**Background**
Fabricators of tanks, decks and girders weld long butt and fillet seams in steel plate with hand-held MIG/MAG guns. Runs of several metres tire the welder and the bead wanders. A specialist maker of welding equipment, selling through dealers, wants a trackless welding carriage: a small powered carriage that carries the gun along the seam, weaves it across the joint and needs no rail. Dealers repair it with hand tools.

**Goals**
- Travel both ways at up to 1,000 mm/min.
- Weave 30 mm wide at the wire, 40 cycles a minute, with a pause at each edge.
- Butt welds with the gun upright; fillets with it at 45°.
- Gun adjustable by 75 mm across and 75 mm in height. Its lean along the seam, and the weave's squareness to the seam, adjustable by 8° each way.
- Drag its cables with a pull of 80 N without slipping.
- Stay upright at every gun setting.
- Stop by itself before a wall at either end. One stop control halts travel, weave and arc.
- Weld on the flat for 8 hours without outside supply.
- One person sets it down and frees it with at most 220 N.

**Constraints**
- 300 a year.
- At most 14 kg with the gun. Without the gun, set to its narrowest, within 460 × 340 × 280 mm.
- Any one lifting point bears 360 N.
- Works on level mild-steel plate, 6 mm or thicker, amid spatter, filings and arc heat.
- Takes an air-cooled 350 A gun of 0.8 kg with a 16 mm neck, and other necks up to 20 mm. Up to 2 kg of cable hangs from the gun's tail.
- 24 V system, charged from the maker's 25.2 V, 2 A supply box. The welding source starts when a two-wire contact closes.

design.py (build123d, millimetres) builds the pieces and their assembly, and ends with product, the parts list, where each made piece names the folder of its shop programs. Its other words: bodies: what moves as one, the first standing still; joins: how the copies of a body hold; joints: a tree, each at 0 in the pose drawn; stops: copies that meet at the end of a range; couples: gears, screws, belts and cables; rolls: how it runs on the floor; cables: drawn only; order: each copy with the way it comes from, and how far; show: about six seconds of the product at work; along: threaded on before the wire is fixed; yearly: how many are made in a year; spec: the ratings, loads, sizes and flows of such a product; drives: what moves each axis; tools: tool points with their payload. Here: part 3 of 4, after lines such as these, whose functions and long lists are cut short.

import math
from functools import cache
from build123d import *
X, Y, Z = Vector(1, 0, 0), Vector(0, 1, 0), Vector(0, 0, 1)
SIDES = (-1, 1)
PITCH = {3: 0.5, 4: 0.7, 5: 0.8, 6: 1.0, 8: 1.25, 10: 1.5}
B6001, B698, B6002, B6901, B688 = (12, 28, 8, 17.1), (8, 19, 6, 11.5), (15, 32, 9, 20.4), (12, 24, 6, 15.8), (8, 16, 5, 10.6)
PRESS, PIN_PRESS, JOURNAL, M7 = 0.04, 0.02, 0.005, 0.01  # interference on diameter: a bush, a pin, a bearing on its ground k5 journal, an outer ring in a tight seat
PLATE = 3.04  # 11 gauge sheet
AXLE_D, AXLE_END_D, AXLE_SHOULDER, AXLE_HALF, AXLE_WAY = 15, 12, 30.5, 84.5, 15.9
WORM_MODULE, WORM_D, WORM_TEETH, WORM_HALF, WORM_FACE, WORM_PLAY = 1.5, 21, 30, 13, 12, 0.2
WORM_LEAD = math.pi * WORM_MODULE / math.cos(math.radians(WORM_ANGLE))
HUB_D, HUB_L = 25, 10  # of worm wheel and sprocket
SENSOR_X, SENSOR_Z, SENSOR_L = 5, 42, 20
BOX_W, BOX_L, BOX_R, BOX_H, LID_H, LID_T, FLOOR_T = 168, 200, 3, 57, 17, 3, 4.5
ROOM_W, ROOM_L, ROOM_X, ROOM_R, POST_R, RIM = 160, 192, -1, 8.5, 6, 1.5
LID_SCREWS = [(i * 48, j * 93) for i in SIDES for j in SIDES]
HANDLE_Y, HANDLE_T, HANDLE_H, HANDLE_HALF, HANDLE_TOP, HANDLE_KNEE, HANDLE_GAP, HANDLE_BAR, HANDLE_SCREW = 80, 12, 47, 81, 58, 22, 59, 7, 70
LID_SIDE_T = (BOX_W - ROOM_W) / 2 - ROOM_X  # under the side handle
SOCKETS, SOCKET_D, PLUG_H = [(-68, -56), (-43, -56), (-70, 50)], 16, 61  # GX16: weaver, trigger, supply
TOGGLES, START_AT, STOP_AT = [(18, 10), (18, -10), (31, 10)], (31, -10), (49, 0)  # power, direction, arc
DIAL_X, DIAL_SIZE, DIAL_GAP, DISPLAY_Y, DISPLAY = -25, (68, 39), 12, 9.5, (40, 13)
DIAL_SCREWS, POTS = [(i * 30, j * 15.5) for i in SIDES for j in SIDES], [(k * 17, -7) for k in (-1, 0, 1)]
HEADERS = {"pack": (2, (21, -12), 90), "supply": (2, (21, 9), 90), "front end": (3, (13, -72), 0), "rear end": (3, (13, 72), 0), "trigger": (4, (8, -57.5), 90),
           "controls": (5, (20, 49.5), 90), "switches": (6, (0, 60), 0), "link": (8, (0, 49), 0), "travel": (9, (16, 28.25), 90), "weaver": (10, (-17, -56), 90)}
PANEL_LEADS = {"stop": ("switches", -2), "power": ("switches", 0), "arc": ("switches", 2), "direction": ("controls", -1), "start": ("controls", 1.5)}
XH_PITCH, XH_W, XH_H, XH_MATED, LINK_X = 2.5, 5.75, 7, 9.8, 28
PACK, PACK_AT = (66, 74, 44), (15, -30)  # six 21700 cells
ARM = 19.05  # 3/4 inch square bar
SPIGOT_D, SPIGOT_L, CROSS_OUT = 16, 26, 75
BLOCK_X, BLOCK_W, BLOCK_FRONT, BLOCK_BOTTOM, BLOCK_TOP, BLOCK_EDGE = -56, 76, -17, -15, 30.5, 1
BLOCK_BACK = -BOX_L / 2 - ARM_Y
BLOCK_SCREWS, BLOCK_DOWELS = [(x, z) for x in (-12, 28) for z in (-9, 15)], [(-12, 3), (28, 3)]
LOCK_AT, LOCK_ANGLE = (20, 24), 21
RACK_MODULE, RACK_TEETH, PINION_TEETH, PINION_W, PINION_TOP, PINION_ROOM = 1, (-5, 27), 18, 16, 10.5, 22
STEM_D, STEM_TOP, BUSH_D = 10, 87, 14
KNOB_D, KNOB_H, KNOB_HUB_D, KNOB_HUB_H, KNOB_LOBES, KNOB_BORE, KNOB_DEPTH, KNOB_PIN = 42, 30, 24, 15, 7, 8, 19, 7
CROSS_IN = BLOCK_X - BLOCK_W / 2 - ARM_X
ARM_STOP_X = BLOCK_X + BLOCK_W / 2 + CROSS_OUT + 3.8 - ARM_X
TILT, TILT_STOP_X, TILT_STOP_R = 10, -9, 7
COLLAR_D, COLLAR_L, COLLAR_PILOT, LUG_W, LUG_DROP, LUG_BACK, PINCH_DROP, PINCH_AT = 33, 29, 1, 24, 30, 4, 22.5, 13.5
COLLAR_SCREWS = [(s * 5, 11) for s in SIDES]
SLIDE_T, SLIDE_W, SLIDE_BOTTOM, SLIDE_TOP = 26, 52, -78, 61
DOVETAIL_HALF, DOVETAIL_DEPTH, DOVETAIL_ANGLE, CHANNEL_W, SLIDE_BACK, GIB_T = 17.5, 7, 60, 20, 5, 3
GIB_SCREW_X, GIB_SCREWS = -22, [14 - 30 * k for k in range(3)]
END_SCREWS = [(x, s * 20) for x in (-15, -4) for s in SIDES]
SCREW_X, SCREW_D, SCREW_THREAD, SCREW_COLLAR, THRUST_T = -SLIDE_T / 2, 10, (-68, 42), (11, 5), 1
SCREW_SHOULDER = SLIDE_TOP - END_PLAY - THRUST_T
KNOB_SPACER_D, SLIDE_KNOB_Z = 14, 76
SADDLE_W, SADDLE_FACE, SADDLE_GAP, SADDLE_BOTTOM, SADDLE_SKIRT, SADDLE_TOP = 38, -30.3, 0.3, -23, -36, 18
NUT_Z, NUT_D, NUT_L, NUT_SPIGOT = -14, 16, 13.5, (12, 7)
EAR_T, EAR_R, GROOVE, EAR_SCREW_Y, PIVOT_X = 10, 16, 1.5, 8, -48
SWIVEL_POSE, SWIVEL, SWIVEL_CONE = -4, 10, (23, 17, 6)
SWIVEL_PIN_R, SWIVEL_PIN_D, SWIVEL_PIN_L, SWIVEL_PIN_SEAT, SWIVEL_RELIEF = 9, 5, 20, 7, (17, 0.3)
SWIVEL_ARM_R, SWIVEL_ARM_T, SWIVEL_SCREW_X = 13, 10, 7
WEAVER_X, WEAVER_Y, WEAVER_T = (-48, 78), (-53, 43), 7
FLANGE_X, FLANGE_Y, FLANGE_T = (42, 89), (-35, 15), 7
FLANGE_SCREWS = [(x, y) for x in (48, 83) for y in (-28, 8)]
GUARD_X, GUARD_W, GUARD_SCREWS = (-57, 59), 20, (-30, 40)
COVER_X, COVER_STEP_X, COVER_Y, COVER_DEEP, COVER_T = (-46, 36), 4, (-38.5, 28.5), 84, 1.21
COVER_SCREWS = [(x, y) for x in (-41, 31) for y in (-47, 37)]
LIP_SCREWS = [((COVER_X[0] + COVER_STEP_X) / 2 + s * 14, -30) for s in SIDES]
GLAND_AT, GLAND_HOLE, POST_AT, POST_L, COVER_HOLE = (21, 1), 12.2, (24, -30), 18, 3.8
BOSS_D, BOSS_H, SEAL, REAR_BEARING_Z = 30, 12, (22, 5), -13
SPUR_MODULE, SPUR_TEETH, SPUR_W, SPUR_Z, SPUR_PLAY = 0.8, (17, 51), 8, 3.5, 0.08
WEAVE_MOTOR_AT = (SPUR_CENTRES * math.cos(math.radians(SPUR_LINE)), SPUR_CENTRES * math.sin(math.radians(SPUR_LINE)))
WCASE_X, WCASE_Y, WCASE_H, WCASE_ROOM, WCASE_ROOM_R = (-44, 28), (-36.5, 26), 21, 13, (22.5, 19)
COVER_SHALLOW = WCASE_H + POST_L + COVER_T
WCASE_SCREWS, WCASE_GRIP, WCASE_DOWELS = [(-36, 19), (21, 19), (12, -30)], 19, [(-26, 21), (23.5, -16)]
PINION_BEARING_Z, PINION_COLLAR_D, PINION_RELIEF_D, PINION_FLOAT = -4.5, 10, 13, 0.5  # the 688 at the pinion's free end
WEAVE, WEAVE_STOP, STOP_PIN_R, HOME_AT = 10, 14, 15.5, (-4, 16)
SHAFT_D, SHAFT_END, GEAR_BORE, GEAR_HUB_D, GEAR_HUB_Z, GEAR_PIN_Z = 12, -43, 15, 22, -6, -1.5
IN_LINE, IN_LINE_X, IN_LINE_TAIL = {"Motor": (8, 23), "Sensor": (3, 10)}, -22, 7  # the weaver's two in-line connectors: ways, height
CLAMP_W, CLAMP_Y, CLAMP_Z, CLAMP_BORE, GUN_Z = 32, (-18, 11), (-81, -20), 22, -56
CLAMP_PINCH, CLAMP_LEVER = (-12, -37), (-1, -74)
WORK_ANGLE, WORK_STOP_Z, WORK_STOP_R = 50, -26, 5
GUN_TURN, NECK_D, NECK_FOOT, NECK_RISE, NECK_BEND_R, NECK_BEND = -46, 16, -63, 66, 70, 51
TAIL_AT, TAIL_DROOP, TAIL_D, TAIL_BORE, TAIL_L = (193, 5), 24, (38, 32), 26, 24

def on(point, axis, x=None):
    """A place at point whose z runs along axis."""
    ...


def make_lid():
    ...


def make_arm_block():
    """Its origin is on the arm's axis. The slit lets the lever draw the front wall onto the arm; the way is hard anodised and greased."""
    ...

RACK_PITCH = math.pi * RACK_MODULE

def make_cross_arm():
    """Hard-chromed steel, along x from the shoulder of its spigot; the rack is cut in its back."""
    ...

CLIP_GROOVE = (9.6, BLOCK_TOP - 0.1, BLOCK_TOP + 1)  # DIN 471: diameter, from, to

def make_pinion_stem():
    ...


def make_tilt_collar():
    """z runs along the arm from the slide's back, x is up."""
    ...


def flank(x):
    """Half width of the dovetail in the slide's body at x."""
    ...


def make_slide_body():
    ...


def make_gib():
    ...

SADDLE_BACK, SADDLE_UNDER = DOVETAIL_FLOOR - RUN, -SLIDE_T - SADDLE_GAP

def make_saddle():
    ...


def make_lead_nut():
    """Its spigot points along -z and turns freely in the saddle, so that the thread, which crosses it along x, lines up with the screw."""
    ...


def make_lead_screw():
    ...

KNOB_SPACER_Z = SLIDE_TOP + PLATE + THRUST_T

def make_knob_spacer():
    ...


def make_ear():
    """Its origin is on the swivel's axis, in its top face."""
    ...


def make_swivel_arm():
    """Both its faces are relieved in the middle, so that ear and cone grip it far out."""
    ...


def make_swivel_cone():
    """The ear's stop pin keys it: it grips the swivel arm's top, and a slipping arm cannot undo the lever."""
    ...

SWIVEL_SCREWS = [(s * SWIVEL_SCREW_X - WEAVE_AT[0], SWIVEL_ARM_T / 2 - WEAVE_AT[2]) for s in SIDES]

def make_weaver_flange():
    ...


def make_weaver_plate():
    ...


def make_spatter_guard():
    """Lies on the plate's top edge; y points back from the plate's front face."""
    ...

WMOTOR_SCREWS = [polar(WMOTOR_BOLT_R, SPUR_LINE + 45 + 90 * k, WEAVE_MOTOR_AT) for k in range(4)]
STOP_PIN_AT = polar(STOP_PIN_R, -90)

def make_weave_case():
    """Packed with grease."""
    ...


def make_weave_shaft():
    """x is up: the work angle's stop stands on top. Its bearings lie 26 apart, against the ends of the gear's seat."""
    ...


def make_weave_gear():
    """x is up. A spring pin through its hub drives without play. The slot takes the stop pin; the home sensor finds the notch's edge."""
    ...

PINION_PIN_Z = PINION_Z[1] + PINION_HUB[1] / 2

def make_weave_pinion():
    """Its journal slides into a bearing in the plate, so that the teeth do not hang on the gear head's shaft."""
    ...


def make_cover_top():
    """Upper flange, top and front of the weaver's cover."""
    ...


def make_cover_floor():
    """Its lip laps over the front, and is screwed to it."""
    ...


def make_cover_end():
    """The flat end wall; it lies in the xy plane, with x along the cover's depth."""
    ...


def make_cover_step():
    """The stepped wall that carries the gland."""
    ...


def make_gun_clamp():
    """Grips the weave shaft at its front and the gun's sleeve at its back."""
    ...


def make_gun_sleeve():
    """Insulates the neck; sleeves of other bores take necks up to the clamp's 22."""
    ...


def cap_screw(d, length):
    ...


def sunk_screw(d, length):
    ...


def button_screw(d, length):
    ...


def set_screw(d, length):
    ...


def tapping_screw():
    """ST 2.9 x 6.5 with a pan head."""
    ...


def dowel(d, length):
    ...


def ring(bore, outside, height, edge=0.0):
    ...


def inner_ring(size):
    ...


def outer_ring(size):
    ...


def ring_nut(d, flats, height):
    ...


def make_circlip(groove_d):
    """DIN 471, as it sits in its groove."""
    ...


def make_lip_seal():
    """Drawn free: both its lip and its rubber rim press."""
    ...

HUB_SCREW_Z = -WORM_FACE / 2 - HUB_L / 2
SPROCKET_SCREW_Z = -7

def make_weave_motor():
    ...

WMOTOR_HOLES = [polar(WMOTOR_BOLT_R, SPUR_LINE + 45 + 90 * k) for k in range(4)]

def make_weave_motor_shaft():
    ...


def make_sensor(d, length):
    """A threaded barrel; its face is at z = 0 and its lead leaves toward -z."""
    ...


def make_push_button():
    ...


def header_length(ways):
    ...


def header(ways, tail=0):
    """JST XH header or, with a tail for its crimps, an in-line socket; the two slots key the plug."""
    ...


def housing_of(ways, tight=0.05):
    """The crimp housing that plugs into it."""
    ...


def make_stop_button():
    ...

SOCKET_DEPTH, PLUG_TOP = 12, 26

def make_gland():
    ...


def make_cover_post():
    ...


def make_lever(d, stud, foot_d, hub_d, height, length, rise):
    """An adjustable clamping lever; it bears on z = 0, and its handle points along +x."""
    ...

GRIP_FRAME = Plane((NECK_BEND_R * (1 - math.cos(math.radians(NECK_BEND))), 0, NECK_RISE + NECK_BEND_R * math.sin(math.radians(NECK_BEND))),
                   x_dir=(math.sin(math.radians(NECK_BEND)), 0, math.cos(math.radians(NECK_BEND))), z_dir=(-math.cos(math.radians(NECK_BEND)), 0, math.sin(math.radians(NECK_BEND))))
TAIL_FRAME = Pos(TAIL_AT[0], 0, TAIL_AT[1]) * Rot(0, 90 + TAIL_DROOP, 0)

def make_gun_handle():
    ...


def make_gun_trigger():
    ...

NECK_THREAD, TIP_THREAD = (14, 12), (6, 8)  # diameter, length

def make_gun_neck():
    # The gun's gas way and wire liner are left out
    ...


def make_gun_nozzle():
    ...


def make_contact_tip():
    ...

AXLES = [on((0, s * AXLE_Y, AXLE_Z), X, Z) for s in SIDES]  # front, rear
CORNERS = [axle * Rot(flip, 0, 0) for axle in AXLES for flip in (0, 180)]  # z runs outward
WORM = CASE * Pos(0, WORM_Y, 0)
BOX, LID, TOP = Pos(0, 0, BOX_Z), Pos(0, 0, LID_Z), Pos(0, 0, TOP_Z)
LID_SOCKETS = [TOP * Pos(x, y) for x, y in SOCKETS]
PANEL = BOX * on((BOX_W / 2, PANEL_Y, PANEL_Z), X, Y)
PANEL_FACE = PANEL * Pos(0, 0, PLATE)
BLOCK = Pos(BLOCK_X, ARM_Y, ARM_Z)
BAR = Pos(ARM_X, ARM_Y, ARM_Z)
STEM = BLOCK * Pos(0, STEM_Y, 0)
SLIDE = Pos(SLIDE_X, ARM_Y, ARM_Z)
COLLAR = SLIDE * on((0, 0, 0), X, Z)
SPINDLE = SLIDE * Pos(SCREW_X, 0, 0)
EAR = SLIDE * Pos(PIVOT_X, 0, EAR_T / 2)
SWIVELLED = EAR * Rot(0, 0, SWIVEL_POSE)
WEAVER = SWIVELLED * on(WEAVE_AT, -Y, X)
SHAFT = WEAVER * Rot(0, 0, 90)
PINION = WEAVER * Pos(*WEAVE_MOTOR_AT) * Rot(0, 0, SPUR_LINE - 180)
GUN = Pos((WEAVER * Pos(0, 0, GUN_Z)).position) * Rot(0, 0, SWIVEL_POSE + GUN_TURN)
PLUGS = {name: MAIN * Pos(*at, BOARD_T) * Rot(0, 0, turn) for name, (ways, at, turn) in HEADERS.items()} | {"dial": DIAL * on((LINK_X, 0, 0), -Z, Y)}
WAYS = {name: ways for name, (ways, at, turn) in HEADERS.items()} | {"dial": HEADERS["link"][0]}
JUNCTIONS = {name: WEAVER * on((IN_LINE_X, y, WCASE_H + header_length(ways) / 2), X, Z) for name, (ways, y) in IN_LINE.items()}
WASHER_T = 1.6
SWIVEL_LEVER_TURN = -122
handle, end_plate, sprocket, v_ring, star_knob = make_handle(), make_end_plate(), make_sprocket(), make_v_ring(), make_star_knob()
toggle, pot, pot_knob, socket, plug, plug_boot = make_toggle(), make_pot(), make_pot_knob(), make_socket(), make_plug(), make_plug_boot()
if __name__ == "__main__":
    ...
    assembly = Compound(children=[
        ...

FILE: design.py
        *[PANEL_FACE * Pos(DIAL_X + x, y, 1) * pot_knob for x, y in POTS],  # Dial knob
        PANEL * Pos(*TOGGLES[0]) * Rot(0, 0, 90) * toggle,  # Power switch-1
        PANEL * Pos(*TOGGLES[1]) * Rot(0, 0, 90) * toggle,  # Direction switch-1
        PANEL * Pos(*TOGGLES[2]) * Rot(0, 0, 90) * toggle,  # Arc switch-1
        *[PANEL_FACE * Pos(x, y) * ring_nut(6, 8, 1.6) for x, y in TOGGLES],  # Switch nut
        PANEL * Pos(*START_AT) * make_push_button(),  # Start button-1
        PANEL_FACE * Pos(*START_AT) * ring_nut(7, 10, 1.8),  # Button nut-1
        PANEL_FACE * Pos(*STOP_AT) * make_stop_button(),  # Stop button-1
        PANEL * Pos(*STOP_AT, -3) * Rot(0, 0, 30) * ring_nut(SOCKET_D, 19, 3),  # Stop nut-1
        LID * make_lid(),  # Lid-1
        *[TOP * Pos(x, y) * sunk_screw(4, 25) for x, y in LID_SCREWS],  # Lid screw
        *[TOP * on((0, s * HANDLE_Y, 0), -Y, X) * handle for s in SIDES],  # Handle
        TOP * on((BOX_W / 2, 0, -LID_H / 2), -Z, Y) * handle,  # Handle-3
        *[TOP * on((BOX_W / 2 - LID_SIDE_T, s * HANDLE_SCREW, -LID_H / 2), -X) * cap_screw(6, 16) for s in SIDES],  # Grip screw
        *[TOP * on((i * HANDLE_SCREW, j * HANDLE_Y, -LID_T), -Z) * cap_screw(6, 16) for j in SIDES for i in SIDES],  # Handle screw
        LID_SOCKETS[0] * socket,  # Weaver socket-1
        LID_SOCKETS[1] * socket,  # Trigger socket-1
        LID_SOCKETS[2] * socket,  # Supply socket-1
        *[TOP * Pos(x, y, -LID_T - 3) * Rot(0, 0, 30) * ring_nut(SOCKET_D, 19, 3) for x, y in SOCKETS],  # Socket nut
        LID_SOCKETS[0] * plug,  # Weaver plug-1
        LID_SOCKETS[0] * plug_boot,  # Weaver boot-1
        LID_SOCKETS[1] * plug,  # Trigger plug-1
        LID_SOCKETS[1] * plug_boot,  # Trigger boot-1
        LID_SOCKETS[2] * plug,  # Supply plug-1

        BLOCK * make_arm_block(),  # Arm block-1
        *[BLOCK * on((x, BLOCK_BACK - 6, z), Y) * dowel(4, 10) for x, z in BLOCK_DOWELS],  # Block dowel
        *[BLOCK * on((x, BLOCK_BACK + (BOX_L - ROOM_L) / 2, z), Y) * cap_screw(5, 14) for x, z in BLOCK_SCREWS],  # Block screw
        STEM * Pos(0, 0, PINION_TOP) * ring(STEM_D, BUSH_D + PRESS, BLOCK_TOP - PINION_TOP, 0.3),  # Stem bush-1
        BLOCK * on((LOCK_AT[0], BLOCK_FRONT, LOCK_AT[1]), -Y, X) * ring(6.4, 12, WASHER_T),  # Lever washer-1
        BLOCK * on((LOCK_AT[0], BLOCK_FRONT - WASHER_T, LOCK_AT[1]), -Y, X) * Rot(0, 0, LOCK_ANGLE) * make_lever(6, 20, 11, 13.5, 22, 60, 14),  # Slim lever-1
        BAR * make_cross_arm(),  # Cross arm-1
        BAR * on((ARM_STOP_X, 0, -ARM / 2), -Z) * button_screw(4, 8),  # Arm stop-1
        BAR * on((TILT_STOP_X, TILT_STOP_R, 0), Y) * cap_screw(4, 8),  # Tilt stop-1
        STEM * make_pinion_stem(),  # Pinion stem-1
        STEM * Pos(0, 0, BLOCK_TOP) * Rot(0, 0, 90) * make_circlip(CLIP_GROOVE[0]),  # Stem clip-1
        STEM * Pos(0, 0, STEM_TOP) * star_knob,  # Star knob-1
        STEM * on((-11, 0, STEM_TOP + KNOB_PIN), X) * dowel(3, 22),  # Knob pin-1

        COLLAR * make_tilt_collar(),  # Tilt collar-1
        COLLAR * on((-PINCH_DROP, LUG_W / 2, PINCH_AT), Y) * ring(8.4, 16, WASHER_T),  # Pinch washer-1
        COLLAR * on((-PINCH_DROP, LUG_W / 2 + WASHER_T, PINCH_AT), Y) * cap_screw(8, 25),  # Pinch screw-1
        SLIDE * make_slide_body(),  # Slide body-1
        *[SLIDE * on((-SLIDE_BACK, y, z), -X) * sunk_screw(4, 12) for y, z in COLLAR_SCREWS],  # Collar screw
        *[SLIDE * Pos(0, 0, z) * end_plate for z in (SLIDE_BOTTOM - PLATE, SLIDE_TOP)],  # End plate
        *[SLIDE * on((x, y, z), Z * s) * button_screw(3, 10) for s, z in ((-1, SLIDE_BOTTOM - PLATE), (1, SLIDE_TOP + PLATE)) for x, y in END_SCREWS],  # End screw
        SLIDE * make_gib(),  # Gib-1
        *[SLIDE * on((GIB_SCREW_X, -flank(GIB_SCREW_X + 1.52) - 4, z), -Y) * set_screw(4, 4) for z in GIB_SCREWS],  # Gib screw
        SPINDLE * make_lead_screw(),  # Lead screw-1
        *[SPINDLE * Pos(0, 0, z) * ring(KNOB_BORE + 0.1, SCREW_COLLAR[0], THRUST_T) for z in (SCREW_SHOULDER, KNOB_SPACER_Z - THRUST_T)],  # Thrust washer
        SPINDLE * Pos(0, 0, KNOB_SPACER_Z) * make_knob_spacer(),  # Knob spacer-1
        SPINDLE * Pos(0, 0, SLIDE_KNOB_Z) * star_knob,  # Star knob-2
        SPINDLE * on((-11, 0, SLIDE_KNOB_Z + KNOB_PIN), X) * dowel(3, 22),  # Knob pin-2
        SLIDE * make_saddle(),  # Saddle-1
        SLIDE * on((SADDLE_BACK, 0, NUT_Z), X, Z) * make_lead_nut(),  # Lead nut-1
        EAR * make_ear(),  # Ear-1
        *[SLIDE * on((SADDLE_BACK, s * EAR_SCREW_Y, 0), X) * sunk_screw(5, 20) for s in SIDES],  # Ear screw
        EAR * Pos(0, SWIVEL_PIN_R, -SWIVEL_PIN_SEAT) * dowel(SWIVEL_PIN_D, SWIVEL_PIN_L),  # Swivel stop-1
        EAR * Pos(0, 0, SWIVEL_ARM_T) * make_swivel_cone(),  # Swivel cone-1
        EAR * Pos(0, 0, SWIVEL_ARM_T + SWIVEL_CONE[2]) * Rot(0, 0, SWIVEL_LEVER_TURN) * make_lever(8, 25, 16, 20, 34, 60, 10),  # Swivel lever-1

        SWIVELLED * make_swivel_arm(),  # Swivel arm-1
        WEAVER * make_weaver_flange(),  # Weaver flange-1
        *[WEAVER * on((x, y, 0), -Z) * sunk_screw(5, 16) for x, y in SWIVEL_SCREWS],  # Swivel arm screw
        WEAVER * make_weaver_plate(),  # Weaver plate-1
        *[WEAVER * Pos(x, y, FLANGE_T) * cap_screw(5, 14) for x, y in FLANGE_SCREWS],  # Flange screw
        WEAVER * on((0, WEAVER_Y[1], 0), Y, X) * make_spatter_guard(),  # Spatter guard-1
        *[WEAVER * on((x, WEAVER_Y[1] + PLATE, -WEAVER_T / 2), Y) * sunk_screw(3, 10) for x in GUARD_SCREWS],  # Guard screw
        WEAVER * Pos(0, 0, REAR_BEARING_Z) * outer_ring(B6901),  # Weave rear bearing outer-1
        WEAVER * Pos(0, 0, REAR_BEARING_Z) * inner_ring(B6901),  # Weave rear bearing inner-1
        PINION * Pos(0, 0, PINION_BEARING_Z) * outer_ring(B688),  # Pinion bearing outer-1
        PINION * Pos(0, 0, PINION_BEARING_Z) * inner_ring(B688),  # Pinion bearing inner-1
        WEAVER * Pos(0, 0, -WEAVER_T - BOSS_H) * make_lip_seal(),  # Lip seal-1
        WEAVER * make_weave_case(),  # Weave case-1
        WEAVER * Pos(0, 0, WCASE_ROOM) * outer_ring(B6901),  # Weave front bearing outer-1
        WEAVER * Pos(0, 0, WCASE_ROOM) * inner_ring(B6901),  # Weave front bearing inner-1
        *[WEAVER * Pos(x, y, -6.5) * dowel(4, 12) for x, y in WCASE_DOWELS],  # Weave case dowel
        *[WEAVER * Pos(x, y, WCASE_GRIP) * cap_screw(4, 25) for x, y in WCASE_SCREWS],  # Weave case screw
        WEAVER * Pos(*STOP_PIN_AT, WCASE_H - 12.5) * dowel(4, 12),  # Weave stop-1
        WEAVER * on((*HOME_AT, SPUR_Z + SPUR_W + 0.8), -Z) * make_sensor(5, 18),  # Home sensor-1
        WEAVER * Pos(*HOME_AT, WCASE_H) * ring_nut(5, 7, 2.5),  # Sensor nut-1
        WEAVER * Pos(*WEAVE_MOTOR_AT, WCASE_H) * make_weave_motor(),  # Weave motor-1
        *[WEAVER * on((x, y, WCASE_ROOM), -Z) * sunk_screw(3, 12) for x, y in WMOTOR_SCREWS],  # Weave motor screw
        PINION * make_weave_motor_shaft(),  # Weave motor shaft-1
        PINION * make_weave_pinion(),  # Weave pinion-1
        PINION * on((-5, 0, PINION_PIN_Z), X) * dowel(2, 10),  # Pinion pin-1
        SHAFT * make_weave_shaft(),  # Weave shaft-1
        SHAFT * on((-GEAR_HUB_D / 2, 0, GEAR_PIN_Z), X) * dowel(4, GEAR_HUB_D),  # Gear pin-1
        SHAFT * make_weave_gear(),  # Weave gear-1
        SHAFT * on((WORK_STOP_R, 0, WORK_STOP_Z), X) * cap_screw(3, 8),  # Work angle stop-1
        JUNCTIONS["Motor"] * header(IN_LINE["Motor"][0], IN_LINE_TAIL),  # Motor socket-1
        JUNCTIONS["Motor"] * housing_of(IN_LINE["Motor"][0]),  # Motor plug-1
        JUNCTIONS["Sensor"] * header(IN_LINE["Sensor"][0], IN_LINE_TAIL),  # Sensor socket-1
        JUNCTIONS["Sensor"] * housing_of(IN_LINE["Sensor"][0]),  # Sensor plug-1
        WEAVER * make_cover_top(),  # Cover top-1
        WEAVER * make_cover_floor(),  # Cover floor-1
        WEAVER * on((COVER_X[0] + COVER_T, 0, 0), -X, Z) * make_cover_end(),  # Cover end-1
        WEAVER * make_cover_step(),  # Cover step-1
        *[WEAVER * Pos(x, y, COVER_T) * button_screw(3, 8) for x, y in COVER_SCREWS],  # Cover screw
        *[WEAVER * Pos(x, y, COVER_DEEP + COVER_T) * tapping_screw() for x, y in LIP_SCREWS],  # Lip screw
        WEAVER * Pos(*POST_AT, WCASE_H) * make_cover_post(),  # Cover post-1
        WEAVER * Pos(*POST_AT, COVER_SHALLOW) * button_screw(3, 8),  # Cover screw-5

        WEAVER * Pos(*GLAND_AT, COVER_SHALLOW) * make_gland(),  # Gland-1
        WEAVER * Pos(*GLAND_AT, COVER_SHALLOW - COVER_T - 4) * ring_nut(12, 15, 4),  # Gland nut-1

        WEAVER * make_gun_clamp(),  # Gun clamp-1
        WEAVER * on((-CLAMP_W / 2, *CLAMP_PINCH), -X) * cap_screw(5, 30),  # Clamp screw-1
        WEAVER * on((-CLAMP_W / 2, *CLAMP_LEVER), -X, Y) * ring(6.4, 12, WASHER_T),  # Lever washer-2
        WEAVER * on((-CLAMP_W / 2 - WASHER_T, *CLAMP_LEVER), -X, Y) * make_lever(6, 30, 11, 13.5, 24, 64, 16),  # Gun lever-1
        WEAVER * on((0, 0, GUN_Z), Y, -Z) * make_gun_sleeve(),  # Gun sleeve-1
        GUN * make_gun_neck(),  # Gun neck-1
        GUN * GRIP_FRAME.location * make_gun_handle(),  # Gun handle-1
        GUN * GRIP_FRAME.location * make_gun_trigger(),  # Gun trigger-1
        GUN * make_contact_tip(),  # Contact tip-1
        GUN * make_gun_nozzle(),  # Gun nozzle-1
    ])


# ======== The product
def copies(name, *numbers):
    """Named copies; one number n alone means the first n."""
    return [f"{name}-{k}" for k in (range(1, numbers[0] + 1) if len(numbers) == 1 else numbers)]


def one(*names):
    return [f"{name}-1" for name in names]


def spot(frame, *point):
    return [round(v, 3) for v in (frame * Pos(*point)).position]


def way(frame, direction):
    return [round(v, 6) for v in (frame * Pos(direction)).position - frame.position]


def put(names, direction, travel, frame=Location(), **more):
    return {"put": [names] if isinstance(names, str) else names, "from": way(frame, direction), "travel": travel, **more}


def group(name, first, *steps):
    return {"group": name, "steps": [{"put": [first] if isinstance(first, str) else first}, *steps]}


def made(name, material, finish, **more):
    return {name: {"folder": name.lower().replace(" ", "_"), "material": material, "finish": finish, **more}}


def thread(male, d, start, end, pitch=None):
    return {"male": male, "d": d, "pitch": pitch or PITCH[d], "from": list(start), "to": list(end)}


def unit(name, material, finish, grams, *threads, **more):
    return {"bought": name, "material": material, "finish": finish, "grams": grams, **({"threads": list(threads)} if threads else {}), **more}


def standard(name, finish="blackened steel"):
    return {"bought": name, "finish": finish}


def bearing(name, size):
    return {f"{name} {part}": {"bought": f"BEARING {size}"} for part in ("outer", "inner")}


def rings(name, k=1):
    return [f"{name} outer-{k}", f"{name} inner-{k}"]


ALU, SHEET_ALU, STAINLESS, BLACK, BRIGHT = "aluminium 6061-T6", "aluminium 5052-H32", "stainless steel 304", "#232428 paint", "aluminium"
GEAR_STEEL = "case-hardening steel 16MnCr5"
TRAVEL_MOTOR = "brushless DC gear motor 36 mm, 24 V 12 W 5000 rpm, 27:1, keyed 8 mm shaft, with Hall sensors"
WEAVE_MOTOR = "brushless DC gear motor 42 mm, 24 V 12 W 5000 rpm, 330:1 steel planetary head rated 3 N m, hardened cross-drilled 6 mm shaft, with Hall sensors"
MIG_GUN = "MIG gun 350 A, air cooled, 16 mm neck"
GX16_PINS = {"Weaver": "ten", "Trigger": "two", "Supply": "three"}
GX16_PLUGS = {name: f"GX16 keyed plug, {pins} pins, with cable clamp" + " and rubber boot" * (name != "Supply") for name, pins in GX16_PINS.items()}
WAY_WORDS = {2: "two", 3: "three", 4: "four", 5: "five", 6: "six", 8: "eight", 9: "nine", 10: "ten"}
M16_NUT = unit("panel nut M16 x 1", "brass", "chrome", 2, thread(False, SOCKET_D, (0, 0, 0), (0, 0, 3), 1))

PIECES = {
    **made("Gear case", ALU, BLACK), **made("Gear pan", ALU, BLACK), **made("Wheel housing", ALU, BLACK),
    **made("Axle", STAINLESS, "stainless steel"), **made("Pole disc", "mild steel S235", "nickel"), **made("Tread", "mild steel S235", "nickel"),
    **made("Magnet core", ALU, BRIGHT), **made("Wheel spacer", ALU, BRIGHT), **made("Worm shaft", "steel C45", "steel"), **made("Bearing cap", ALU, BRIGHT),
    **made("Housing", ALU, BLACK), **made("Lid", ALU, BLACK), **made("Handle", ALU, BLACK), **made("Panel", SHEET_ALU, BLACK), **made("Cable eye", SHEET_ALU, BLACK),
    **made("Display window", "acrylic", "#7a1010 plastic"), **made("Pack strap", SHEET_ALU, BRIGHT),
    **made("Main board", "FR4", "green plastic"), **made("Panel board", "FR4", "green plastic"),
    **made("Arm block", ALU, BRIGHT), **made("Cross arm", "steel C45", "chrome"), **made("Pinion stem", "stainless steel 303", "stainless steel"),
    **made("Tilt collar", ALU, BRIGHT), **made("Slide body", ALU, BRIGHT), **made("End plate", SHEET_ALU, BRIGHT), **made("Gib", "brass C360", "brass"),
    **made("Saddle", ALU, BRIGHT), **made("Knob spacer", ALU, BRIGHT), **made("Ear", ALU, BRIGHT), **made("Swivel arm", ALU, BRIGHT), **made("Swivel cone", ALU, BRIGHT),
    **made("Lead nut", "phosphor bronze", "bronze", threads=[thread(False, SCREW_D, (NUT_D / 2, 0, SCREW_X - SADDLE_BACK), (-NUT_D / 2, 0, SCREW_X - SADDLE_BACK))]),
    **made("Lead screw", "stainless steel 303", "stainless steel", threads=[thread(True, SCREW_D, (0, 0, SCREW_THREAD[0]), (0, 0, SCREW_THREAD[1]))]),
    **made("Weaver flange", ALU, BRIGHT), **made("Weaver plate", ALU, BRIGHT), **made("Spatter guard", SHEET_ALU, BRIGHT), **made("Weave case", ALU, BRIGHT),
    **made("Weave shaft", "stainless steel 303", "stainless steel"), **made("Weave gear", GEAR_STEEL, "steel"), **made("Weave pinion", GEAR_STEEL, "steel"),
    **made("Cover top", "steel DC01", BLACK), **made("Cover floor", "steel DC01", BLACK), **made("Cover end", "steel DC01", BLACK), **made("Cover step", "steel DC01", BLACK),
    **made("Gun clamp", ALU, BRIGHT), **made("Gun sleeve", "phenolic laminate", "#6b4426 plastic"),

    **bearing("Axle bearing", 6001), **bearing("Worm top bearing", 6002), **bearing("Worm foot bearing", 698),
    **bearing("Weave rear bearing", 6901), **bearing("Weave front bearing", 6901), **bearing("Pinion bearing", 688),
    "Travel motor": unit(TRAVEL_MOTOR, "steel", "blackened steel", 370), "Travel motor shaft": unit(TRAVEL_MOTOR, "steel", "steel", 12),
    "Weave motor": unit(WEAVE_MOTOR, "steel", "steel", 300, *[thread(False, 3, (x, y, 0), (x, y, 6)) for x, y in WMOTOR_HOLES]), "Weave motor shaft": unit(WEAVE_MOTOR, "steel", "steel", 6),
    "Worm": unit("stock worm, module 1.5, single start, right hand, hardened and ground, bore 10 with cross hole", "steel", "steel", 58),
    "Worm wheel": unit("stock throated worm wheel, module 1.5, 30 teeth, 33 centres, bore 15 with keyway", "phosphor bronze", "bronze", 185, thread(False, 4, (0, -HUB_D / 2, HUB_SCREW_Z), (0, -AXLE_D / 2, HUB_SCREW_Z))),
    "Sprocket": unit("sprocket 04C, 16 teeth, bore 15 with keyway", "steel", "blackened steel", 32, thread(False, 4, (0, HUB_D / 2, SPROCKET_SCREW_Z), (0, AXLE_D / 2, SPROCKET_SCREW_Z))),
    "Chain": unit("roller chain 04C, 54 links with connecting link", "steel", "steel", 48),
    "Magnet": unit("ring magnet ferrite Y30BH 66 x 40 x 6, axial", "ferrite", "#303030 paint", 64),
    "Gear key": unit("parallel key DIN 6885 A 5 x 5 x 32", "steel", "steel", 6), "Wheel key": unit("parallel key DIN 6885 A 4 x 4 x 18", "steel", "steel", 2),
    "Gear pin": unit("heavy coiled spring pin ISO 8748 4 x 22", "spring steel", "blackened steel", 1.6), "Worm pin": unit("heavy coiled spring pin ISO 8748 3 x 16", "spring steel", "blackened steel", 0.7),
    "Axle seal": unit("V-ring VA-14 for shafts of 13.5 to 15.5, NBR", "rubber NBR", "black rubber", 1), "Lip seal": unit("shaft seal 12 x 22 x 5, FKM", "rubber FKM", "black rubber", 3),
    "Stem bush": unit("sintered bronze bush 10 x 14 x 20", "sintered bronze", "bronze", 10), "Thrust washer": unit("bronze thrust washer 8 x 11 x 1", "bronze", "bronze", 0.4),
    "Star knob": unit("star knob 42, seven lobes, brass bush 8 with cross hole", "bakelite", "#141214 plastic", 32),
    "Slim lever": unit("adjustable clamping lever 60, M6 x 20", "zinc", "#1c1b1e paint", 38, thread(True, 6, (0, 0, 0), (0, 0, -20))),
    "Gun lever": unit("adjustable clamping lever 64, M6 x 30", "zinc", "#1c1b1e paint", 42, thread(True, 6, (0, 0, 0), (0, 0, -30))),
    "Swivel lever": unit("adjustable clamping lever 60, M8 x 25", "zinc", "#1c1b1e paint", 78, thread(True, 8, (0, 0, 0), (0, 0, -25))),
    "End switch": unit("diffuse photoelectric switch M8 x 1, 120 mm range, 24 V, NPN, normally closed", "steel", "blackened steel", 8, thread(True, 8, (0, 0, -0.5), (0, 0, -SENSOR_L), 1)),
    "Home sensor": unit("inductive switch M5 x 0.5, 1.5 mm range, 24 V, NPN", "stainless steel", "stainless steel", 2, thread(True, 5, (0, 0, -0.5), (0, 0, -18), 0.5)),
    "Battery pack": unit("lithium-ion battery pack 6S 22.2 V 5 Ah, with protection board and thermistor", "PVC", "#2a5fb0 plastic", 450),
    "Grommet": unit("rubber grommet, bore 10, for a 14 mm hole, 4.5 mm wall", "rubber NBR", "black rubber", 0.8), "Pack mat": unit("self-adhesive rubber mat 66 x 50 x 3", "rubber", "black rubber", 11),
    "Pack pad": unit("self-adhesive foam pad 20 x 64 x 4", "foam", "black rubber", 1),
    "Potentiometer": unit("potentiometer RK09K 10k, upright", "PBT", "#2c6e3c plastic", 4), "Dial knob": unit("push-on knob 14 for a flatted 6 mm shaft", "ABS", "black plastic", 2),
    **{name: unit(f"miniature toggle switch {kind}, 30 V 5 A", "PBT", "chrome", 4, thread(True, 6, (0, 0, 0), (0, 0, 8), 0.75))
       for name, kind in (("Power switch", "on-off"), ("Direction switch", "on-off-on"), ("Arc switch", "on-off"))},
    "Start button": unit("push button switch 7 mm, 30 V 1 A, normally open", "PBT", "#1d8a3c plastic", 2, thread(True, 7, (0, 0, 0), (0, 0, 6.5), 0.75)),
    "Gib screw": unit("self-locking set screw M4 x 4, with nylon patch", "steel", "steel", 0.3, thread(True, 4, (0, 0, 0), (0, 0, -4))),
    "Sensor nut": unit("lock nut M5 x 0.5", "brass", "chrome", 0.5, thread(False, 5, (0, 0, 0), (0, 0, 2.5), 0.5)),
    "End switch nut": unit("lock nut M8 x 1, 10 across flats", "brass", "chrome", 1, thread(False, 8, (0, 0, 0), (0, 0, 2.5), 1)),
    "Switch nut": unit("panel nut M6 x 0.75", "brass", "chrome", 0.4, thread(False, 6, (0, 0, 0), (0, 0, 1.6), 0.75)),
    "Button nut": unit("panel nut M7 x 0.75", "brass", "chrome", 0.7, thread(False, 7, (0, 0, 0), (0, 0, 1.8), 0.75)),
    **{f"Header {word} way": unit(f"JST XH header B{ways}B-XH-A, 3 A", "PA6", "white plastic", round(0.1 * ways, 1)) for ways, word in WAY_WORDS.items()},
    **{f"Lead plug {word} way": unit(f"JST XH plug XHP-{ways}, keyed, 3 A", "PA6", "white plastic", round(0.1 * ways, 1)) for ways, word in WAY_WORDS.items()},
    **{f"{name} socket": unit(f"XH in-line socket, {ways} ways, keyed, 3 A", "PA6", "white plastic", round(0.2 * ways, 1)) for name, (ways, y) in IN_LINE.items()},
    **{f"{name} plug": unit(f"JST XH plug XHP-{ways}, keyed, 3 A", "PA6", "white plastic", round(0.1 * ways, 1)) for name, (ways, y) in IN_LINE.items()},
    "Stop button": unit("latching mushroom stop button 16 mm, 30 V 5 A, normally closed", "PA6", "#c0281e plastic", 16, thread(True, SOCKET_D, (0, 0, 0), (0, 0, -12), 1)),
    **{f"{name} socket": unit(f"GX16 keyed panel socket, {pins} pins, 5 A", "zinc", "chrome", 9, thread(True, SOCKET_D, (0, 0, 0), (0, 0, -9), 1), thread(True, SOCKET_D, (0, 0, 2), (0, 0, 9), 1))
       for name, pins in GX16_PINS.items()},
    "Stop nut": M16_NUT, "Socket nut": M16_NUT,
    **{f"{name} plug": unit(sold_as, "zinc", "chrome", 14, thread(False, SOCKET_D, (0, 0, 2.5), (0, 0, 9), 1)) for name, sold_as in GX16_PLUGS.items()},
    **{f"{name} boot": unit(GX16_PLUGS[name], "rubber", "black rubber", 5) for name in ("Weaver", "Trigger")},
    "Gland": standard("GLAND M12", "black plastic"), "Gland nut": unit("gland lock nut M12 x 1.5", "PA6", "black plastic", 1, thread(False, 12, (0, 0, 0), (0, 0, 4), 1.5)),
    "Board spacer": unit("nylon spacer 3.2 x 6 x 5", "PA6", "white plastic", 0.1),
    "Dial post": unit("hexagon post M3 x 12, tapped through", "brass", "brass", 2, thread(False, 3, (0, 0, 0), (0, 0, DIAL_GAP))),
    "Cover post": unit("hexagon post M3 x 18, male and female", "brass", "brass", 4, thread(True, 3, (0, 0, 0), (0, 0, -6)), thread(False, 3, (0, 0, POST_L), (0, 0, POST_L - 8))),
    "Gun neck": unit(MIG_GUN, "copper", "#2b2d33 plastic", 290, thread(True, NECK_THREAD[0], (0, 0, NECK_FOOT), (0, 0, NECK_FOOT + NECK_THREAD[1]), 1),
                     thread(False, TIP_THREAD[0], (0, 0, NECK_FOOT - 12), (0, 0, NECK_FOOT - 2))),
    "Gun handle": unit(MIG_GUN, "PA6-GF30", "#221f20 plastic", 400), "Gun trigger": unit(MIG_GUN, "PA6-GF30", "#221f20 plastic", 8),
    "Gun nozzle": unit("gas nozzle 350 A, insulated", "copper", "copper", 50, thread(False, NECK_THREAD[0], (0, 0, NECK_FOOT), (0, 0, NECK_FOOT + NECK_THREAD[1]), 1)),
    "Contact tip": unit("contact tip M6, 1.2 mm wire", "copper", "copper", 11, thread(True, TIP_THREAD[0], (0, 0, NECK_FOOT - 12), (0, 0, NECK_FOOT - 4))),
    "Worm clip": unit("circlip DIN 471 15 x 1", "spring steel", "blackened steel", 0.7, flexible=True), "Lip screw": standard("TAPPING 2.9x6.5"),
    "Stem clip": unit("circlip DIN 471 10 x 1", "stainless spring steel 301", "stainless steel", 0.3, flexible=True), "Lever washer": standard("ISO7089 M6"), "Pinch washer": standard("ISO7089 M8"),
    **{name: standard(f"ISO2338 {size}", "steel") for name, size in {
        "Pan dowel": "4x12", "Hood dowel": "4x8", "Deck dowel": "4x10", "Block dowel": "4x10", "Weave case dowel": "4x12", "Knob pin": "3x22"}.items()},
    **{name: unit(f"hardened dowel pin ISO 8734 {size}", "bearing steel 100Cr6", "steel", grams) for name, size, grams in (("Swivel stop", "5 x 20", 3), ("Weave stop", "4 x 12", 1.2), ("Pinion pin", "2 x 10", 0.2))},
    # Screws in wheels, hubs, pan, slide and weaver are set with medium threadlocker; the pan's joint has liquid sealant
    **{name: standard(size) for name, size in {
        "Pan screw": "ISO4762 M4x20", "Hood screw": "ISO4762 M5x45", "Motor screw": "ISO4762 M4x20", "Handle screw": "ISO4762 M6x16", "Grip screw": "ISO4762 M6x16", "Block screw": "ISO4762 M5x14",
        "Tilt stop": "ISO4762 M4x8", "Pinch screw": "ISO4762 M8x25", "Flange screw": "ISO4762 M5x14", "Weave case screw": "ISO4762 M4x25", "Work angle stop": "ISO4762 M3x8",
        "Clamp screw": "ISO4762 M5x30", "Hub screw": "ISO4026 M4x4", "Deck screw": "ISO10642 M4x12", "Lid screw": "ISO10642 M4x25",
        "Collar screw": "ISO10642 M4x12", "Ear screw": "ISO10642 M5x20", "Swivel arm screw": "ISO10642 M5x16", "Weave motor screw": "ISO10642 M3x12",
        "Panel screw": "ISO7380 M3x8", "Dial front screw": "ISO7380 M3x8"}.items()},
    **{name: standard(size, "stainless steel") for name, size in {
        "Wheel screw": "ISO7380 M4x20", "Board screw": "ISO7380 M3x10", "Strap screw": "ISO7380 M4x6", "Dial back screw": "ISO7380 M3x6", "Arm stop": "ISO7380 M4x8", "Eye screw": "ISO7380 M4x8",
        "End screw": "ISO7380 M3x10", "Guard screw": "ISO10642 M3x10", "Cover screw": "ISO7380 M3x8"}.items()},
}


def wheel_screws(k):
    return copies("Wheel screw", 3 * k - 2, 3 * k - 1, 3 * k)


def axle_body(a):
    wheels = [f"{name}-{k}" for k in (2 * a - 1, 2 * a) for name in ("Axle bearing inner", "Axle seal", "Wheel key", "Pole disc", "Magnet core", "Magnet", "Tread", "Wheel spacer")]
    return [f"{name}-{a}" for name in ("Axle", "Gear key", "Sprocket", "Hub screw")] + wheels + wheel_screws(2 * a - 1) + wheel_screws(2 * a)


BODIES = {
    "frame": one("Gear case"),
    "front axle": axle_body(1),
    "rear axle": axle_body(2) + ["Worm wheel-1", "Hub screw-3"],
    "worm": one("Worm shaft", "Worm", "Worm pin", "Worm clip", "Worm top bearing inner", "Worm foot bearing inner", "Travel motor shaft"),
    "cross knob": one("Pinion stem", "Stem clip", "Star knob", "Knob pin"),
    "cross arm": one("Cross arm", "Arm stop", "Tilt stop"),
    "slide": one("Slide body", "Tilt collar", "Pinch washer", "Pinch screw", "Gib") + copies("Collar screw", 2) + copies("End plate", 2) + copies("End screw", 8) + copies("Gib screw", 3),
    "height knob": one("Lead screw", "Knob spacer") + ["Star knob-2", "Knob pin-2"] + copies("Thrust washer", 2),
    "saddle": one("Saddle", "Lead nut", "Ear", "Swivel stop", "Swivel cone", "Swivel lever") + copies("Ear screw", 2),
    "weaver": one("Weaver plate", "Swivel arm", "Weaver flange", "Spatter guard", "Weave rear bearing outer", "Lip seal", "Weave case", "Weave front bearing outer", "Weave stop", "Home sensor", "Sensor nut",
                  "Pinion bearing outer", "Weave motor", "Cover top", "Cover floor", "Cover end", "Cover step", "Cover post", "Gland", "Gland nut", "Motor socket", "Motor plug", "Sensor socket", "Sensor plug")
    + copies("Lip screw", 2) + copies("Swivel arm screw", 2) + copies("Flange screw", 4) + copies("Guard screw", 2)
    + copies("Weave case dowel", 2) + copies("Weave case screw", 3) + copies("Weave motor screw", 4) + copies("Cover screw", 5),
    "weave pinion": one("Weave pinion", "Weave motor shaft", "Pinion pin", "Pinion bearing inner"),
    "weave shaft": one("Weave shaft", "Gear pin", "Weave gear", "Work angle stop", "Weave rear bearing inner", "Weave front bearing inner"),
    "gun clamp": one("Gun clamp", "Clamp screw", "Gun lever", "Gun sleeve") + ["Lever washer-2"],
    "gun": one("Gun neck", "Gun handle", "Gun trigger", "Contact tip", "Gun nozzle"),
}


def connectors(kind, names):
    """The copies of header or lead plug for these leads."""
    return [f"{kind} {WAY_WORDS[WAYS[name]]} way-{1 + [n for n in WAYS if WAYS[n] == WAYS[name]].index(name)}" for name in names]


JOINS = [
    *[[*connectors("Header", [name]), "Main board-1" if name in HEADERS else "Panel board-1", "solder"] for name in WAYS],
    *[[*pair, "press"] for pair in zip(connectors("Lead plug", WAYS), connectors("Header", WAYS))],  # pushed in by hand and held by a friction lock
    *[[*one(f"{name} plug", f"{name} socket"), "press"] for name in IN_LINE], *[[*one(f"{name} socket", "Weave case"), "glue"] for name in IN_LINE],  # the sockets sit on foam tape
    # Each bearing is pressed onto its shaft by its inner ring, and then slides into its seat
    *[[f"Axle bearing inner-{k}", f"Axle-{(k + 1) // 2}", "press"] for k in range(1, 5)],
    *[[f"Axle seal-{k}", f"Axle-{(k + 1) // 2}", "press"] for k in range(1, 5)],  # held by their own stretch
    *[[f"Magnet-{k}", f"Pole disc-{k}", "magnet"] for k in range(1, 5)],
    *[[f"Hood dowel-{k}", f"Wheel housing-{(k + 1) // 2}", "press"] for k in range(1, 9)],
    *[[f"{pin}-{k}", f"{piece}-1", "press"] for pin, piece in (("Pan dowel", "Gear pan"), ("Deck dowel", "Gear case"), ("Block dowel", "Arm block"), ("Weave case dowel", "Weaver plate")) for k in (1, 2)],
    *[[*one(*pair), "press"] for pair in (
        ("Worm top bearing inner", "Worm shaft"), ("Worm foot bearing inner", "Worm shaft"), ("Weave rear bearing inner", "Weave shaft"), ("Weave front bearing inner", "Weave shaft"),
        ("Worm pin", "Worm shaft"), ("Gear pin", "Weave shaft"), ("Gear pin", "Weave gear"),
        ("Lip seal", "Weaver plate"), ("Stem bush", "Arm block"), ("Swivel stop", "Ear"), ("Weave stop", "Weave case"), ("Pinion pin", "Weave pinion"), ("Knob pin", "Pinion stem"))],
    ["Pinion bearing outer-1", "Weaver plate-1", "press"],  # this one lies behind the gear, so it goes in first, by its outer ring
    ["Knob pin-2", "Lead screw-1", "press"], ["Stem clip-1", "Pinion stem-1", "snap"], ["Worm clip-1", "Worm shaft-1", "snap"],
    *[[f"Potentiometer-{k}", "Panel board-1", "solder"] for k in (1, 2, 3)],
    *[[f"Dial knob-{k}", f"Potentiometer-{k}", "press"] for k in (1, 2, 3)],
    ["Display window-1", "Panel-1", "glue"], ["Pack pad-1", "Pack strap-1", "glue"], ["Pack mat-1", "Housing-1", "glue"], *[[name, "Housing-1", "snap"] for name in copies("Grommet", 2)],
    *[[*one(wall, side), "weld"] for wall in ("Cover top", "Cover floor") for side in ("Cover end", "Cover step")],  # TIG corner seams, ground flush
    ["Gun sleeve-1", "Gun clamp-1", "clamp"],
]


def joint(name, kind, parent, child, frame, axis, **more):
    return {"name": name, "type": kind, "on": parent, "moves": child, "at": spot(frame, 0, 0, 0), "axis": way(frame, axis), **more}


CROSS_RATIO, HEIGHT_RATIO = RACK_PITCH * PINION_TEETH / 360, -PITCH[SCREW_D] / 360  # mm a degree
HEIGHT_RANGE = [SLIDE_BOTTOM - SADDLE_SKIRT, SLIDE_TOP - SADDLE_TOP]
SWIVEL_RANGE = [-SWIVEL - SWIVEL_POSE, SWIVEL - SWIVEL_POSE]
GUN_SLIDE = [CLAMP_Y[1] + 3 - NECK_RISE, CLAMP_Y[0] - NECK_FOOT - NECK_THREAD[1]]  # from the neck's bend to the nozzle
# For a fillet the gun is first turned a quarter in its sleeve, which takes its handle clear of the knobs; then it is tilted and slid down
FILLET_TURN, FILLET_ANGLE, FILLET_SLIDE, FILLET_HEIGHT, BUTT_HEIGHT = -90, -45, -44, -35, -38
JOINTS = [
    joint("travel", "hinge", "frame", "rear axle", AXLES[1], Z),
    joint("front axle", "hinge", "frame", "front axle", AXLES[0], Z),
    joint("worm", "hinge", "frame", "worm", WORM, Z),
    joint("cross knob", "hinge", "frame", "cross knob", STEM, Z, range=[round(v / CROSS_RATIO, 1) for v in (-CROSS_OUT, CROSS_IN)]),
    joint("cross feed", "slide", "frame", "cross arm", BLOCK, X, range=[-CROSS_OUT, CROSS_IN], holds_by=one("Arm block", "Cross arm")),
    joint("tilt", "hinge", "cross arm", "slide", COLLAR * Pos(0, 0, PINCH_AT), Z, range=[-TILT, TILT], holds_by=one("Tilt collar", "Cross arm")),
    joint("height knob", "hinge", "slide", "height knob", SPINDLE, Z, range=[round(v / HEIGHT_RATIO) for v in HEIGHT_RANGE[::-1]]),
    joint("height", "slide", "slide", "saddle", SPINDLE, Z, range=HEIGHT_RANGE),
    joint("swivel", "hinge", "saddle", "weaver", EAR, Z, range=SWIVEL_RANGE, holds_by=one("Ear", "Swivel arm")),
    joint("weave", "hinge", "weaver", "weave shaft", WEAVER, Z, range=[-WEAVE, WEAVE]),
    joint("weave pinion", "hinge", "weaver", "weave pinion", PINION, Z),
    joint("work angle", "hinge", "weave shaft", "gun clamp", WEAVER * Pos(0, 0, WORK_STOP_Z), Z, range=[-WORK_ANGLE, WORK_ANGLE],
          after={"gun.turn": FILLET_TURN, "height knob": round(BUTT_HEIGHT / HEIGHT_RATIO)}, holds_by=one("Gun clamp", "Weave shaft")),
    joint("gun", "turn-slide", "gun clamp", "gun", GUN, Z, range={"slide": GUN_SLIDE, "turn": [-180, 180]}, holds_by=one("Gun sleeve", "Gun neck")),
]

STOPS = [{"joint": name, "at": at, "between": between} for name, at, between in (
    ("cross feed", -CROSS_OUT, one("Arm stop", "Arm block")), ("cross feed", CROSS_IN, one("Tilt collar", "Arm block")),
    ("height", HEIGHT_RANGE[0], one("Saddle", "End plate")), ("height", HEIGHT_RANGE[1], ["Saddle-1", "End plate-2"]),
    *[("tilt", s * TILT, one("Tilt collar", "Tilt stop")) for s in SIDES], *[("swivel", at, one("Swivel arm", "Swivel stop")) for at in SWIVEL_RANGE],
    *[("work angle", s * WORK_ANGLE, one("Gun clamp", "Work angle stop")) for s in SIDES])]

COUPLES = [
    {"follows": "worm", "drive": "travel", "ratio": WORM_TEETH, "between": one("Worm", "Worm wheel")},
    {"follows": "front axle", "drive": "travel", "between": copies("Sprocket", 2)[::-1], "belt": "Chain-1"},
    {"follows": "cross feed", "drive": "cross knob", "ratio": CROSS_RATIO, "between": one("Cross arm", "Pinion stem")},
    {"follows": "height", "drive": "height knob", "ratio": HEIGHT_RATIO, "between": one("Lead nut", "Lead screw")},
    {"follows": "weave pinion", "drive": "weave", "ratio": -SPUR_TEETH[1] / SPUR_TEETH[0], "between": one("Weave pinion", "Weave gear")},
]


def axle_steps(a):
    worm_wheel = [put("Worm wheel-1", -X, 100), put("Hub screw-3", Y, 10)] if a == 2 else []
    return [group(f"axle {a}", f"Axle-{a}", put(f"Gear key-{a}", Z, 10), *worm_wheel, put(f"Sprocket-{a}", X, 100), put(f"Hub screw-{a}", -Y, 10)), put(f"@axle {a}", -Z, 40)]


def corner_steps(k):
    corner, pair = CORNERS[k - 1], (2 * k - 1, 2 * k)
    return [put(f"Axle seal-{k}", Z, 65, corner), put(f"Wheel key-{k}", Z, 10),
            group(f"wheel {k}", f"Tread-{k}", put(f"Magnet core-{k}", -Z, 15, corner), put(f"Magnet-{k}", -Z, 15, corner), put(f"Pole disc-{k}", -Z, 15, corner), put(wheel_screws(k), -Z, 25, corner)),
            put(f"@wheel {k}", Z, 65, corner), put(f"Wheel spacer-{k}", Z, 40, corner),
            put(rings("Axle bearing", k), Z, 15, corner), group(f"hood {k}", f"Wheel housing-{k}", put(copies("Hood dowel", *pair), -Z, 10, corner)),
            put(f"@hood {k}", Z, 65, corner), put(copies("Hood screw", *pair), Z, 85, corner)]


ORDER = [
    {"put": one("Gear case")}, *axle_steps(1), *axle_steps(2), {"put": one("Chain"), "in_place": "opened"},
    group("worm", "Worm shaft-1", put(rings("Worm top bearing"), Z, 15), put("Worm clip-1", Z, 10), put("Worm-1", -Z, 50), put("Worm pin-1", X, 20)),
    put("@worm", Z, 90, lead=WORM_LEAD, at=spot(WORM, 0, 0, 0)), put("Bearing cap-1", Z, 25), put(rings("Worm foot bearing"), -Z, 10),
    group("pan", "Gear pan-1", put(copies("Pan dowel", 2), Z, 10)), put("@pan", -Z, 35), put(copies("Pan screw", 2), -Z, 40),
    *[step for k in range(1, 5) for step in corner_steps(k)],
    # The end switches are screwed in from inside, with their nuts and plugs already on
    *[step for k, s in enumerate(SIDES, 1) for step in (group(f"switch {k}", f"End switch-{k}", put(f"End switch nut-{k}", Y * s, 15)), {"put": [f"@switch {k}"], "path": [[0, -8 * s, 0], [0, 0, 25]]})],
    put(copies("Deck dowel", 2), Z, 10),
    group("housing", "Housing-1", put(copies("Grommet", 2), Z, 60), put(copies("Cable eye", 2), -Z, 10), put(copies("Eye screw", 4), -Z, 20), group("block", "Arm block-1", put("Stem bush-1", Z, 25), put(copies("Block dowel", 2), Y, 10)), put("@block", -Y, 10),
          {"put": copies("Block screw", 4), "path": [[0, 20, 0], [0, 0, 50]]}),
    put("@housing", Z, 70), put(copies("Deck screw", 4), Z, 70), put(one("Travel motor", "Travel motor shaft"), Z, 95), put(copies("Motor screw", 4), Z, 95),
    put(copies("Board spacer", 6), Z, 60), group("main board", "Main board-1", put(connectors("Header", HEADERS), Z, 10)), put("@main board", Z, 60),
    put(copies("Board screw", 6), Z, 70), put("Pack mat-1", Z, 60), put("Battery pack-1", Z, 60),
    group("strap", "Pack strap-1", put("Pack pad-1", -Z, 50)), put("@strap", Z, 60), put(copies("Strap screw", 2), Z, 65),
    group("panel", "Panel-1", put("Display window-1", -X, 10), put(one("Power switch", "Direction switch", "Arc switch", "Start button"), -X, 25), put(copies("Switch nut", 3) + one("Button nut"), X, 20),
          put("Stop button-1", X, 30), put("Stop nut-1", -X, 30),
          put(copies("Dial post", 4), -X, 15), put(copies("Dial front screw", 4), X, 12), group("dial", "Panel board-1", put(copies("Potentiometer", 3), X, 10), put(connectors("Header", ["dial"]), -X, 10)), put("@dial", -X, 30),
          put(copies("Dial back screw", 4), -X, 10), put(copies("Dial knob", 3), X, 15), put(connectors("Lead plug", ["dial"]), -X, 10)),
    put("@panel", X, 30), put(copies("Panel screw", 4), X, 12), put(connectors("Lead plug", HEADERS), Z, 50),
    group("lid", "Lid-1", put("Handle-3", X, 10), put(copies("Grip screw", 2), -X, 35), put(copies("Handle", 2), Z, 10), put(copies("Handle screw", 4), -Z, 35), put([f"{name} socket-1" for name in GX16_PINS], Z, 15), put(copies("Socket nut", 3), -Z, 20)),
    put("@lid", Z, 20), put(copies("Lid screw", 4), Z, 30),
    put("Cross arm-1", -X, 170), put("Pinion stem-1", -Z, 125), put("Stem clip-1", Z, 80), put("Star knob-1", Z, 22), put("Knob pin-1", -X, 28), put("Arm stop-1", -Z, 12),
    put("Lever washer-1", -Y, 10), put("Slim lever-1", -Y, 25),
    group("slide", "Slide body-1", put("Tilt collar-1", X, 10), put(copies("Collar screw", 2), -X, 35),
          group("saddle", "Saddle-1", put("Lead nut-1", X, 12), put("Ear-1", -X, 10), put(copies("Ear screw", 2), X, 25), put("Swivel stop-1", Z, 10), put("Lead screw-1", Z, 95)),
          put("@saddle", Z, 150), put("Gib-1", Z, 145), put("End plate-1", -Z, 10), put(copies("End screw", 4), -Z, 15), put("Thrust washer-1", Z, 40), put("End plate-2", Z, 40),
          put(copies("End screw", 5, 6, 7, 8), Z, 15), put("Thrust washer-2", Z, 40), put("Knob spacer-1", Z, 35), put("Star knob-2", Z, 22), put("Knob pin-2", -X, 28), put(copies("Gib screw", 3), -Y, 10)),
    put("@slide", -X, 35), put("Tilt stop-1", Y, 20), put("Pinch washer-1", -Y, 10), put("Pinch screw-1", -Y, 30),
    group("weaver", "Weaver plate-1", put("Lip seal-1", -Z, 10, WEAVER), put(rings("Pinion bearing"), Z, 10, WEAVER), put(copies("Weave case dowel", 2), Z, 12, WEAVER),
          group("shaft", "Weave shaft-1", put("Weave gear-1", Z, 30, WEAVER), put("Gear pin-1", Z, 25), put(rings("Weave rear bearing"), -Z, 40, WEAVER), put(rings("Weave front bearing"), Z, 10, WEAVER)),
          put("@shaft", Z, 50, WEAVER),
          group("weave drive", "Weave case-1", put("Weave stop-1", Z, 15, WEAVER), put("Home sensor-1", Z, 15, WEAVER), put("Sensor nut-1", Z, 15, WEAVER),
                group("weave motor", one("Weave motor", "Weave motor shaft"), put("Weave pinion-1", -Z, 20, WEAVER), put("Pinion pin-1", X, 15, PINION)),
                put("@weave motor", Z, 30, WEAVER), put(copies("Weave motor screw", 4), -Z, 25, WEAVER)),
          put("@weave drive", Z, 25, WEAVER), put(copies("Weave case screw", 3), Z, 85, WEAVER), put("Cover post-1", Z, 10, WEAVER),
          put([f"{name} socket-1" for name in IN_LINE], Z, 60, WEAVER), *[{"put": [f"{name} plug-1"], "path": [way(WEAVER, X * 5.2), way(WEAVER, Z * 60)]} for name in IN_LINE],
          group("cover", "Cover top-1", put("Cover end-1", -X, 10, WEAVER), put("Cover step-1", X, 40, WEAVER), put("Cover floor-1", -Z, 20), put(copies("Lip screw", 2), Z, 10, WEAVER),
                put("Gland-1", Z, 12, WEAVER), put("Gland nut-1", -Z, 45, WEAVER)),
          put("@cover", Z, 80, WEAVER), put(copies("Cover screw", 5), Z, 12, WEAVER),
          group("swivel arm", "Weaver flange-1", put("Swivel arm-1", Z, 10, WEAVER), put(copies("Swivel arm screw", 2), -Z, 20, WEAVER)), put("@swivel arm", Z, 10, WEAVER), put(copies("Flange screw", 4), Z, 20, WEAVER),
          put("Gun clamp-1", -Z, 30, WEAVER), put("Work angle stop-1", Z, 20), put("Clamp screw-1", -X, 35, WEAVER), put("Spatter guard-1", Z, 10), put(copies("Guard screw", 2), Z, 15)),
    {"put": ["@weaver"], "path": [[0, 0, 14], [-120, 0, 0]]}, put("Swivel cone-1", Z, 10), put("Swivel lever-1", Z, 27),
    put("Gun sleeve-1", Z, 35), put(one("Gun neck", "Gun handle", "Gun trigger"), Z, 100), put("Contact tip-1", -Z, 12), put("Gun nozzle-1", -Z, 55),
    put("Lever washer-2", -X, 10, WEAVER), put("Gun lever-1", -X, 35, WEAVER),
    *[put(one(f"{name} plug", f"{name} boot"), Z, 12) for name in ("Weaver", "Trigger")], put("Supply plug-1", Z, 12),
]


def leg(body, point, direction):
    return [body, [round(v, 2) + 0.0 for v in point], [round(v, 4) + 0.0 for v in Vector(direction).normalized()]]


def laid(d, body, *corners, frame=Location(), finish="black rubber"):
    """A lead that runs straight between corners, and round each of them at three diameters and a little."""
    points = [(frame * Pos(c)).position for c in corners]
    legs = [leg(body, points[0], points[1] - points[0])]
    for before, corner, after in zip(points, points[1:], points[2:]):
        a, b = (corner - before).normalized(), (after - corner).normalized()
        reach = 3.1 * d * math.tan(math.radians(a.get_angle(b)) / 2)
        legs += [leg(body, corner - a * reach, a), leg(body, corner + b * reach, b)]
    legs.append(leg(body, points[-1], points[-1] - points[-2]))
    return {"d": d, "finish": finish, "through": [now for now, last in zip(legs, [None] + legs) if not last or math.dist(now[1], last[1]) > 0.5]}


def hung(d, first, points, last, carried=0):
    """A free cable from the legs first, through points, to the legs last; the first points are carried along with its start."""
    # It hangs free and follows the slides; its other points are given on the frame
    line, bodies = [Vector(p) for p in (first[-1][1], *points, last[0][1])], [first[0][0]] * carried + ["frame"] * len(points)
    between = [leg(body, p, (p - a).normalized() * (b - p).length + (b - p).normalized() * (p - a).length) for body, a, p, b in zip(bodies, line, line[1:], line[2:])]
    return {"d": d, "finish": "black rubber", "through": [*first, *between, *last]}


def straight(body, frame, start, end):
    """Two legs along the z of a frame."""
    return [leg(body, (frame * Pos(0, 0, z)).position, way(frame, Z * (end - start))) for z in (start, end)]


def plugged(name, out=0):
    """Where a lead enters its plug."""
    plug, pitches = PANEL_LEADS.get(name, (name, 0))
    return (PLUGS[plug] * Pos(pitches * XH_PITCH, 0, XH_MATED + out)).position


def from_panel(d, name, at, depth, *between, rise):
    start = (PANEL * Pos(*at, -depth)).position
    return laid(d, "frame", start, start - X * 9, *between, plugged(name, rise), plugged(name), finish="#55565a plastic")


TAIL = GUN * GRIP_FRAME.location * TAIL_FRAME
UNDER_LID = [(place * Pos(0, 0, -SOCKET_DEPTH)).position for place in LID_SOCKETS]
PACK_SIDE, PACK_LEAD_Z = PACK_AT[0] - PACK[0] / 2, 126
GLAND_IN, GLAND_LOW, LOOP_TOP = COVER_SHALLOW - 8, WCASE_H + 1.6, COVER_DEEP - 5
HOME_BACK = SPUR_Z + SPUR_W + 0.8 + 18
MOTOR_LINE, SENSOR_LINE = [(y, WCASE_H + header_length(ways) / 2) for ways, y in IN_LINE.values()]
PLUG_X, SOCKET_X = IN_LINE_X + XH_MATED, IN_LINE_X - IN_LINE_TAIL

# Rails and leads; the stop button cuts the drive rail, so that both motors stand and the arc relay drops.
#   supply   25.2 V 2 A from the charger, three-pin socket, J10, 3 A fuse, and a diode that keeps the socket's pins dead, to the pack
#   +24V     18 to 25.2 V from the pack (J1), 3 A fuse, power switch (J2.3 and 4): 5 V converter, sensor rail
#   VSENSOR  +24V through the resettable 0.1 A fuse F3: end switches and home sensor, 50 mA
#   VM       +24V through the stop button (J2.1 and 2), 1.7 A peak: both drivers and, through the arc switch (J2.5 and 6), the relay's coil
#   +5V      0.5 A from U1: controller U2, Hall sensors, display and dials
#   travel motor, 0.7 A and 1.2 A peak: driver U3, J4, eight cores with its Hall sensors, in a plug of nine ways
#   weave motor, 0.38 A and 0.5 A peak: driver U4, J5, ten cores with its Hall sensors and the home sensor, by the weaver's socket and two in-line plugs
#   each driver's comparator chops its bridge at the peak current, which it reads across a shunt; the controller ends the run when a motor stalls
#   end switches J6 and J7 see a wall or a block 120 ahead, 28 before the foremost lever meets it; they open to stop, so a lost lead or rail stops too
#   trigger, the dry contact of K1, the outer ways of J8; dial board J9; direction J3.1 to 3; start J3.4 and 5
CABLES = [
    hung(17, [leg("gun", spot(TAIL, -1, 3, 12), way(TAIL, Vector(0.25, -0.25, 1)))],  # welding cable, from the wire feeder
         [(-112, -222, 396), (-108, -268, 368), (-101, -320, 262), (-96, -335, 180), (-90, -342, 99), (-90, -362, 42)], [leg("frame", (-94, -440, 8.5), -Y)], 2),
    hung(5.5, [leg("gun", spot(TAIL, -3, -8.5, 12), way(TAIL, Z)), leg("gun", spot(TAIL, -1, -9, TAIL_L), way(TAIL, Vector(0.5, -0.25, 1)))],  # trigger lead
         [(-125, -199, 384), (-126, -205, 306), (-131, -200, 243), (-133, -196, 193), (-125, -196, 153), (-100, -200, 133), (-66, -198, 156), (-39, -180, 202), (-32, -150, 231), (-36, -90, 256)],
         straight("frame", LID_SOCKETS[1], PLUG_H, PLUG_TOP - 10), 2),
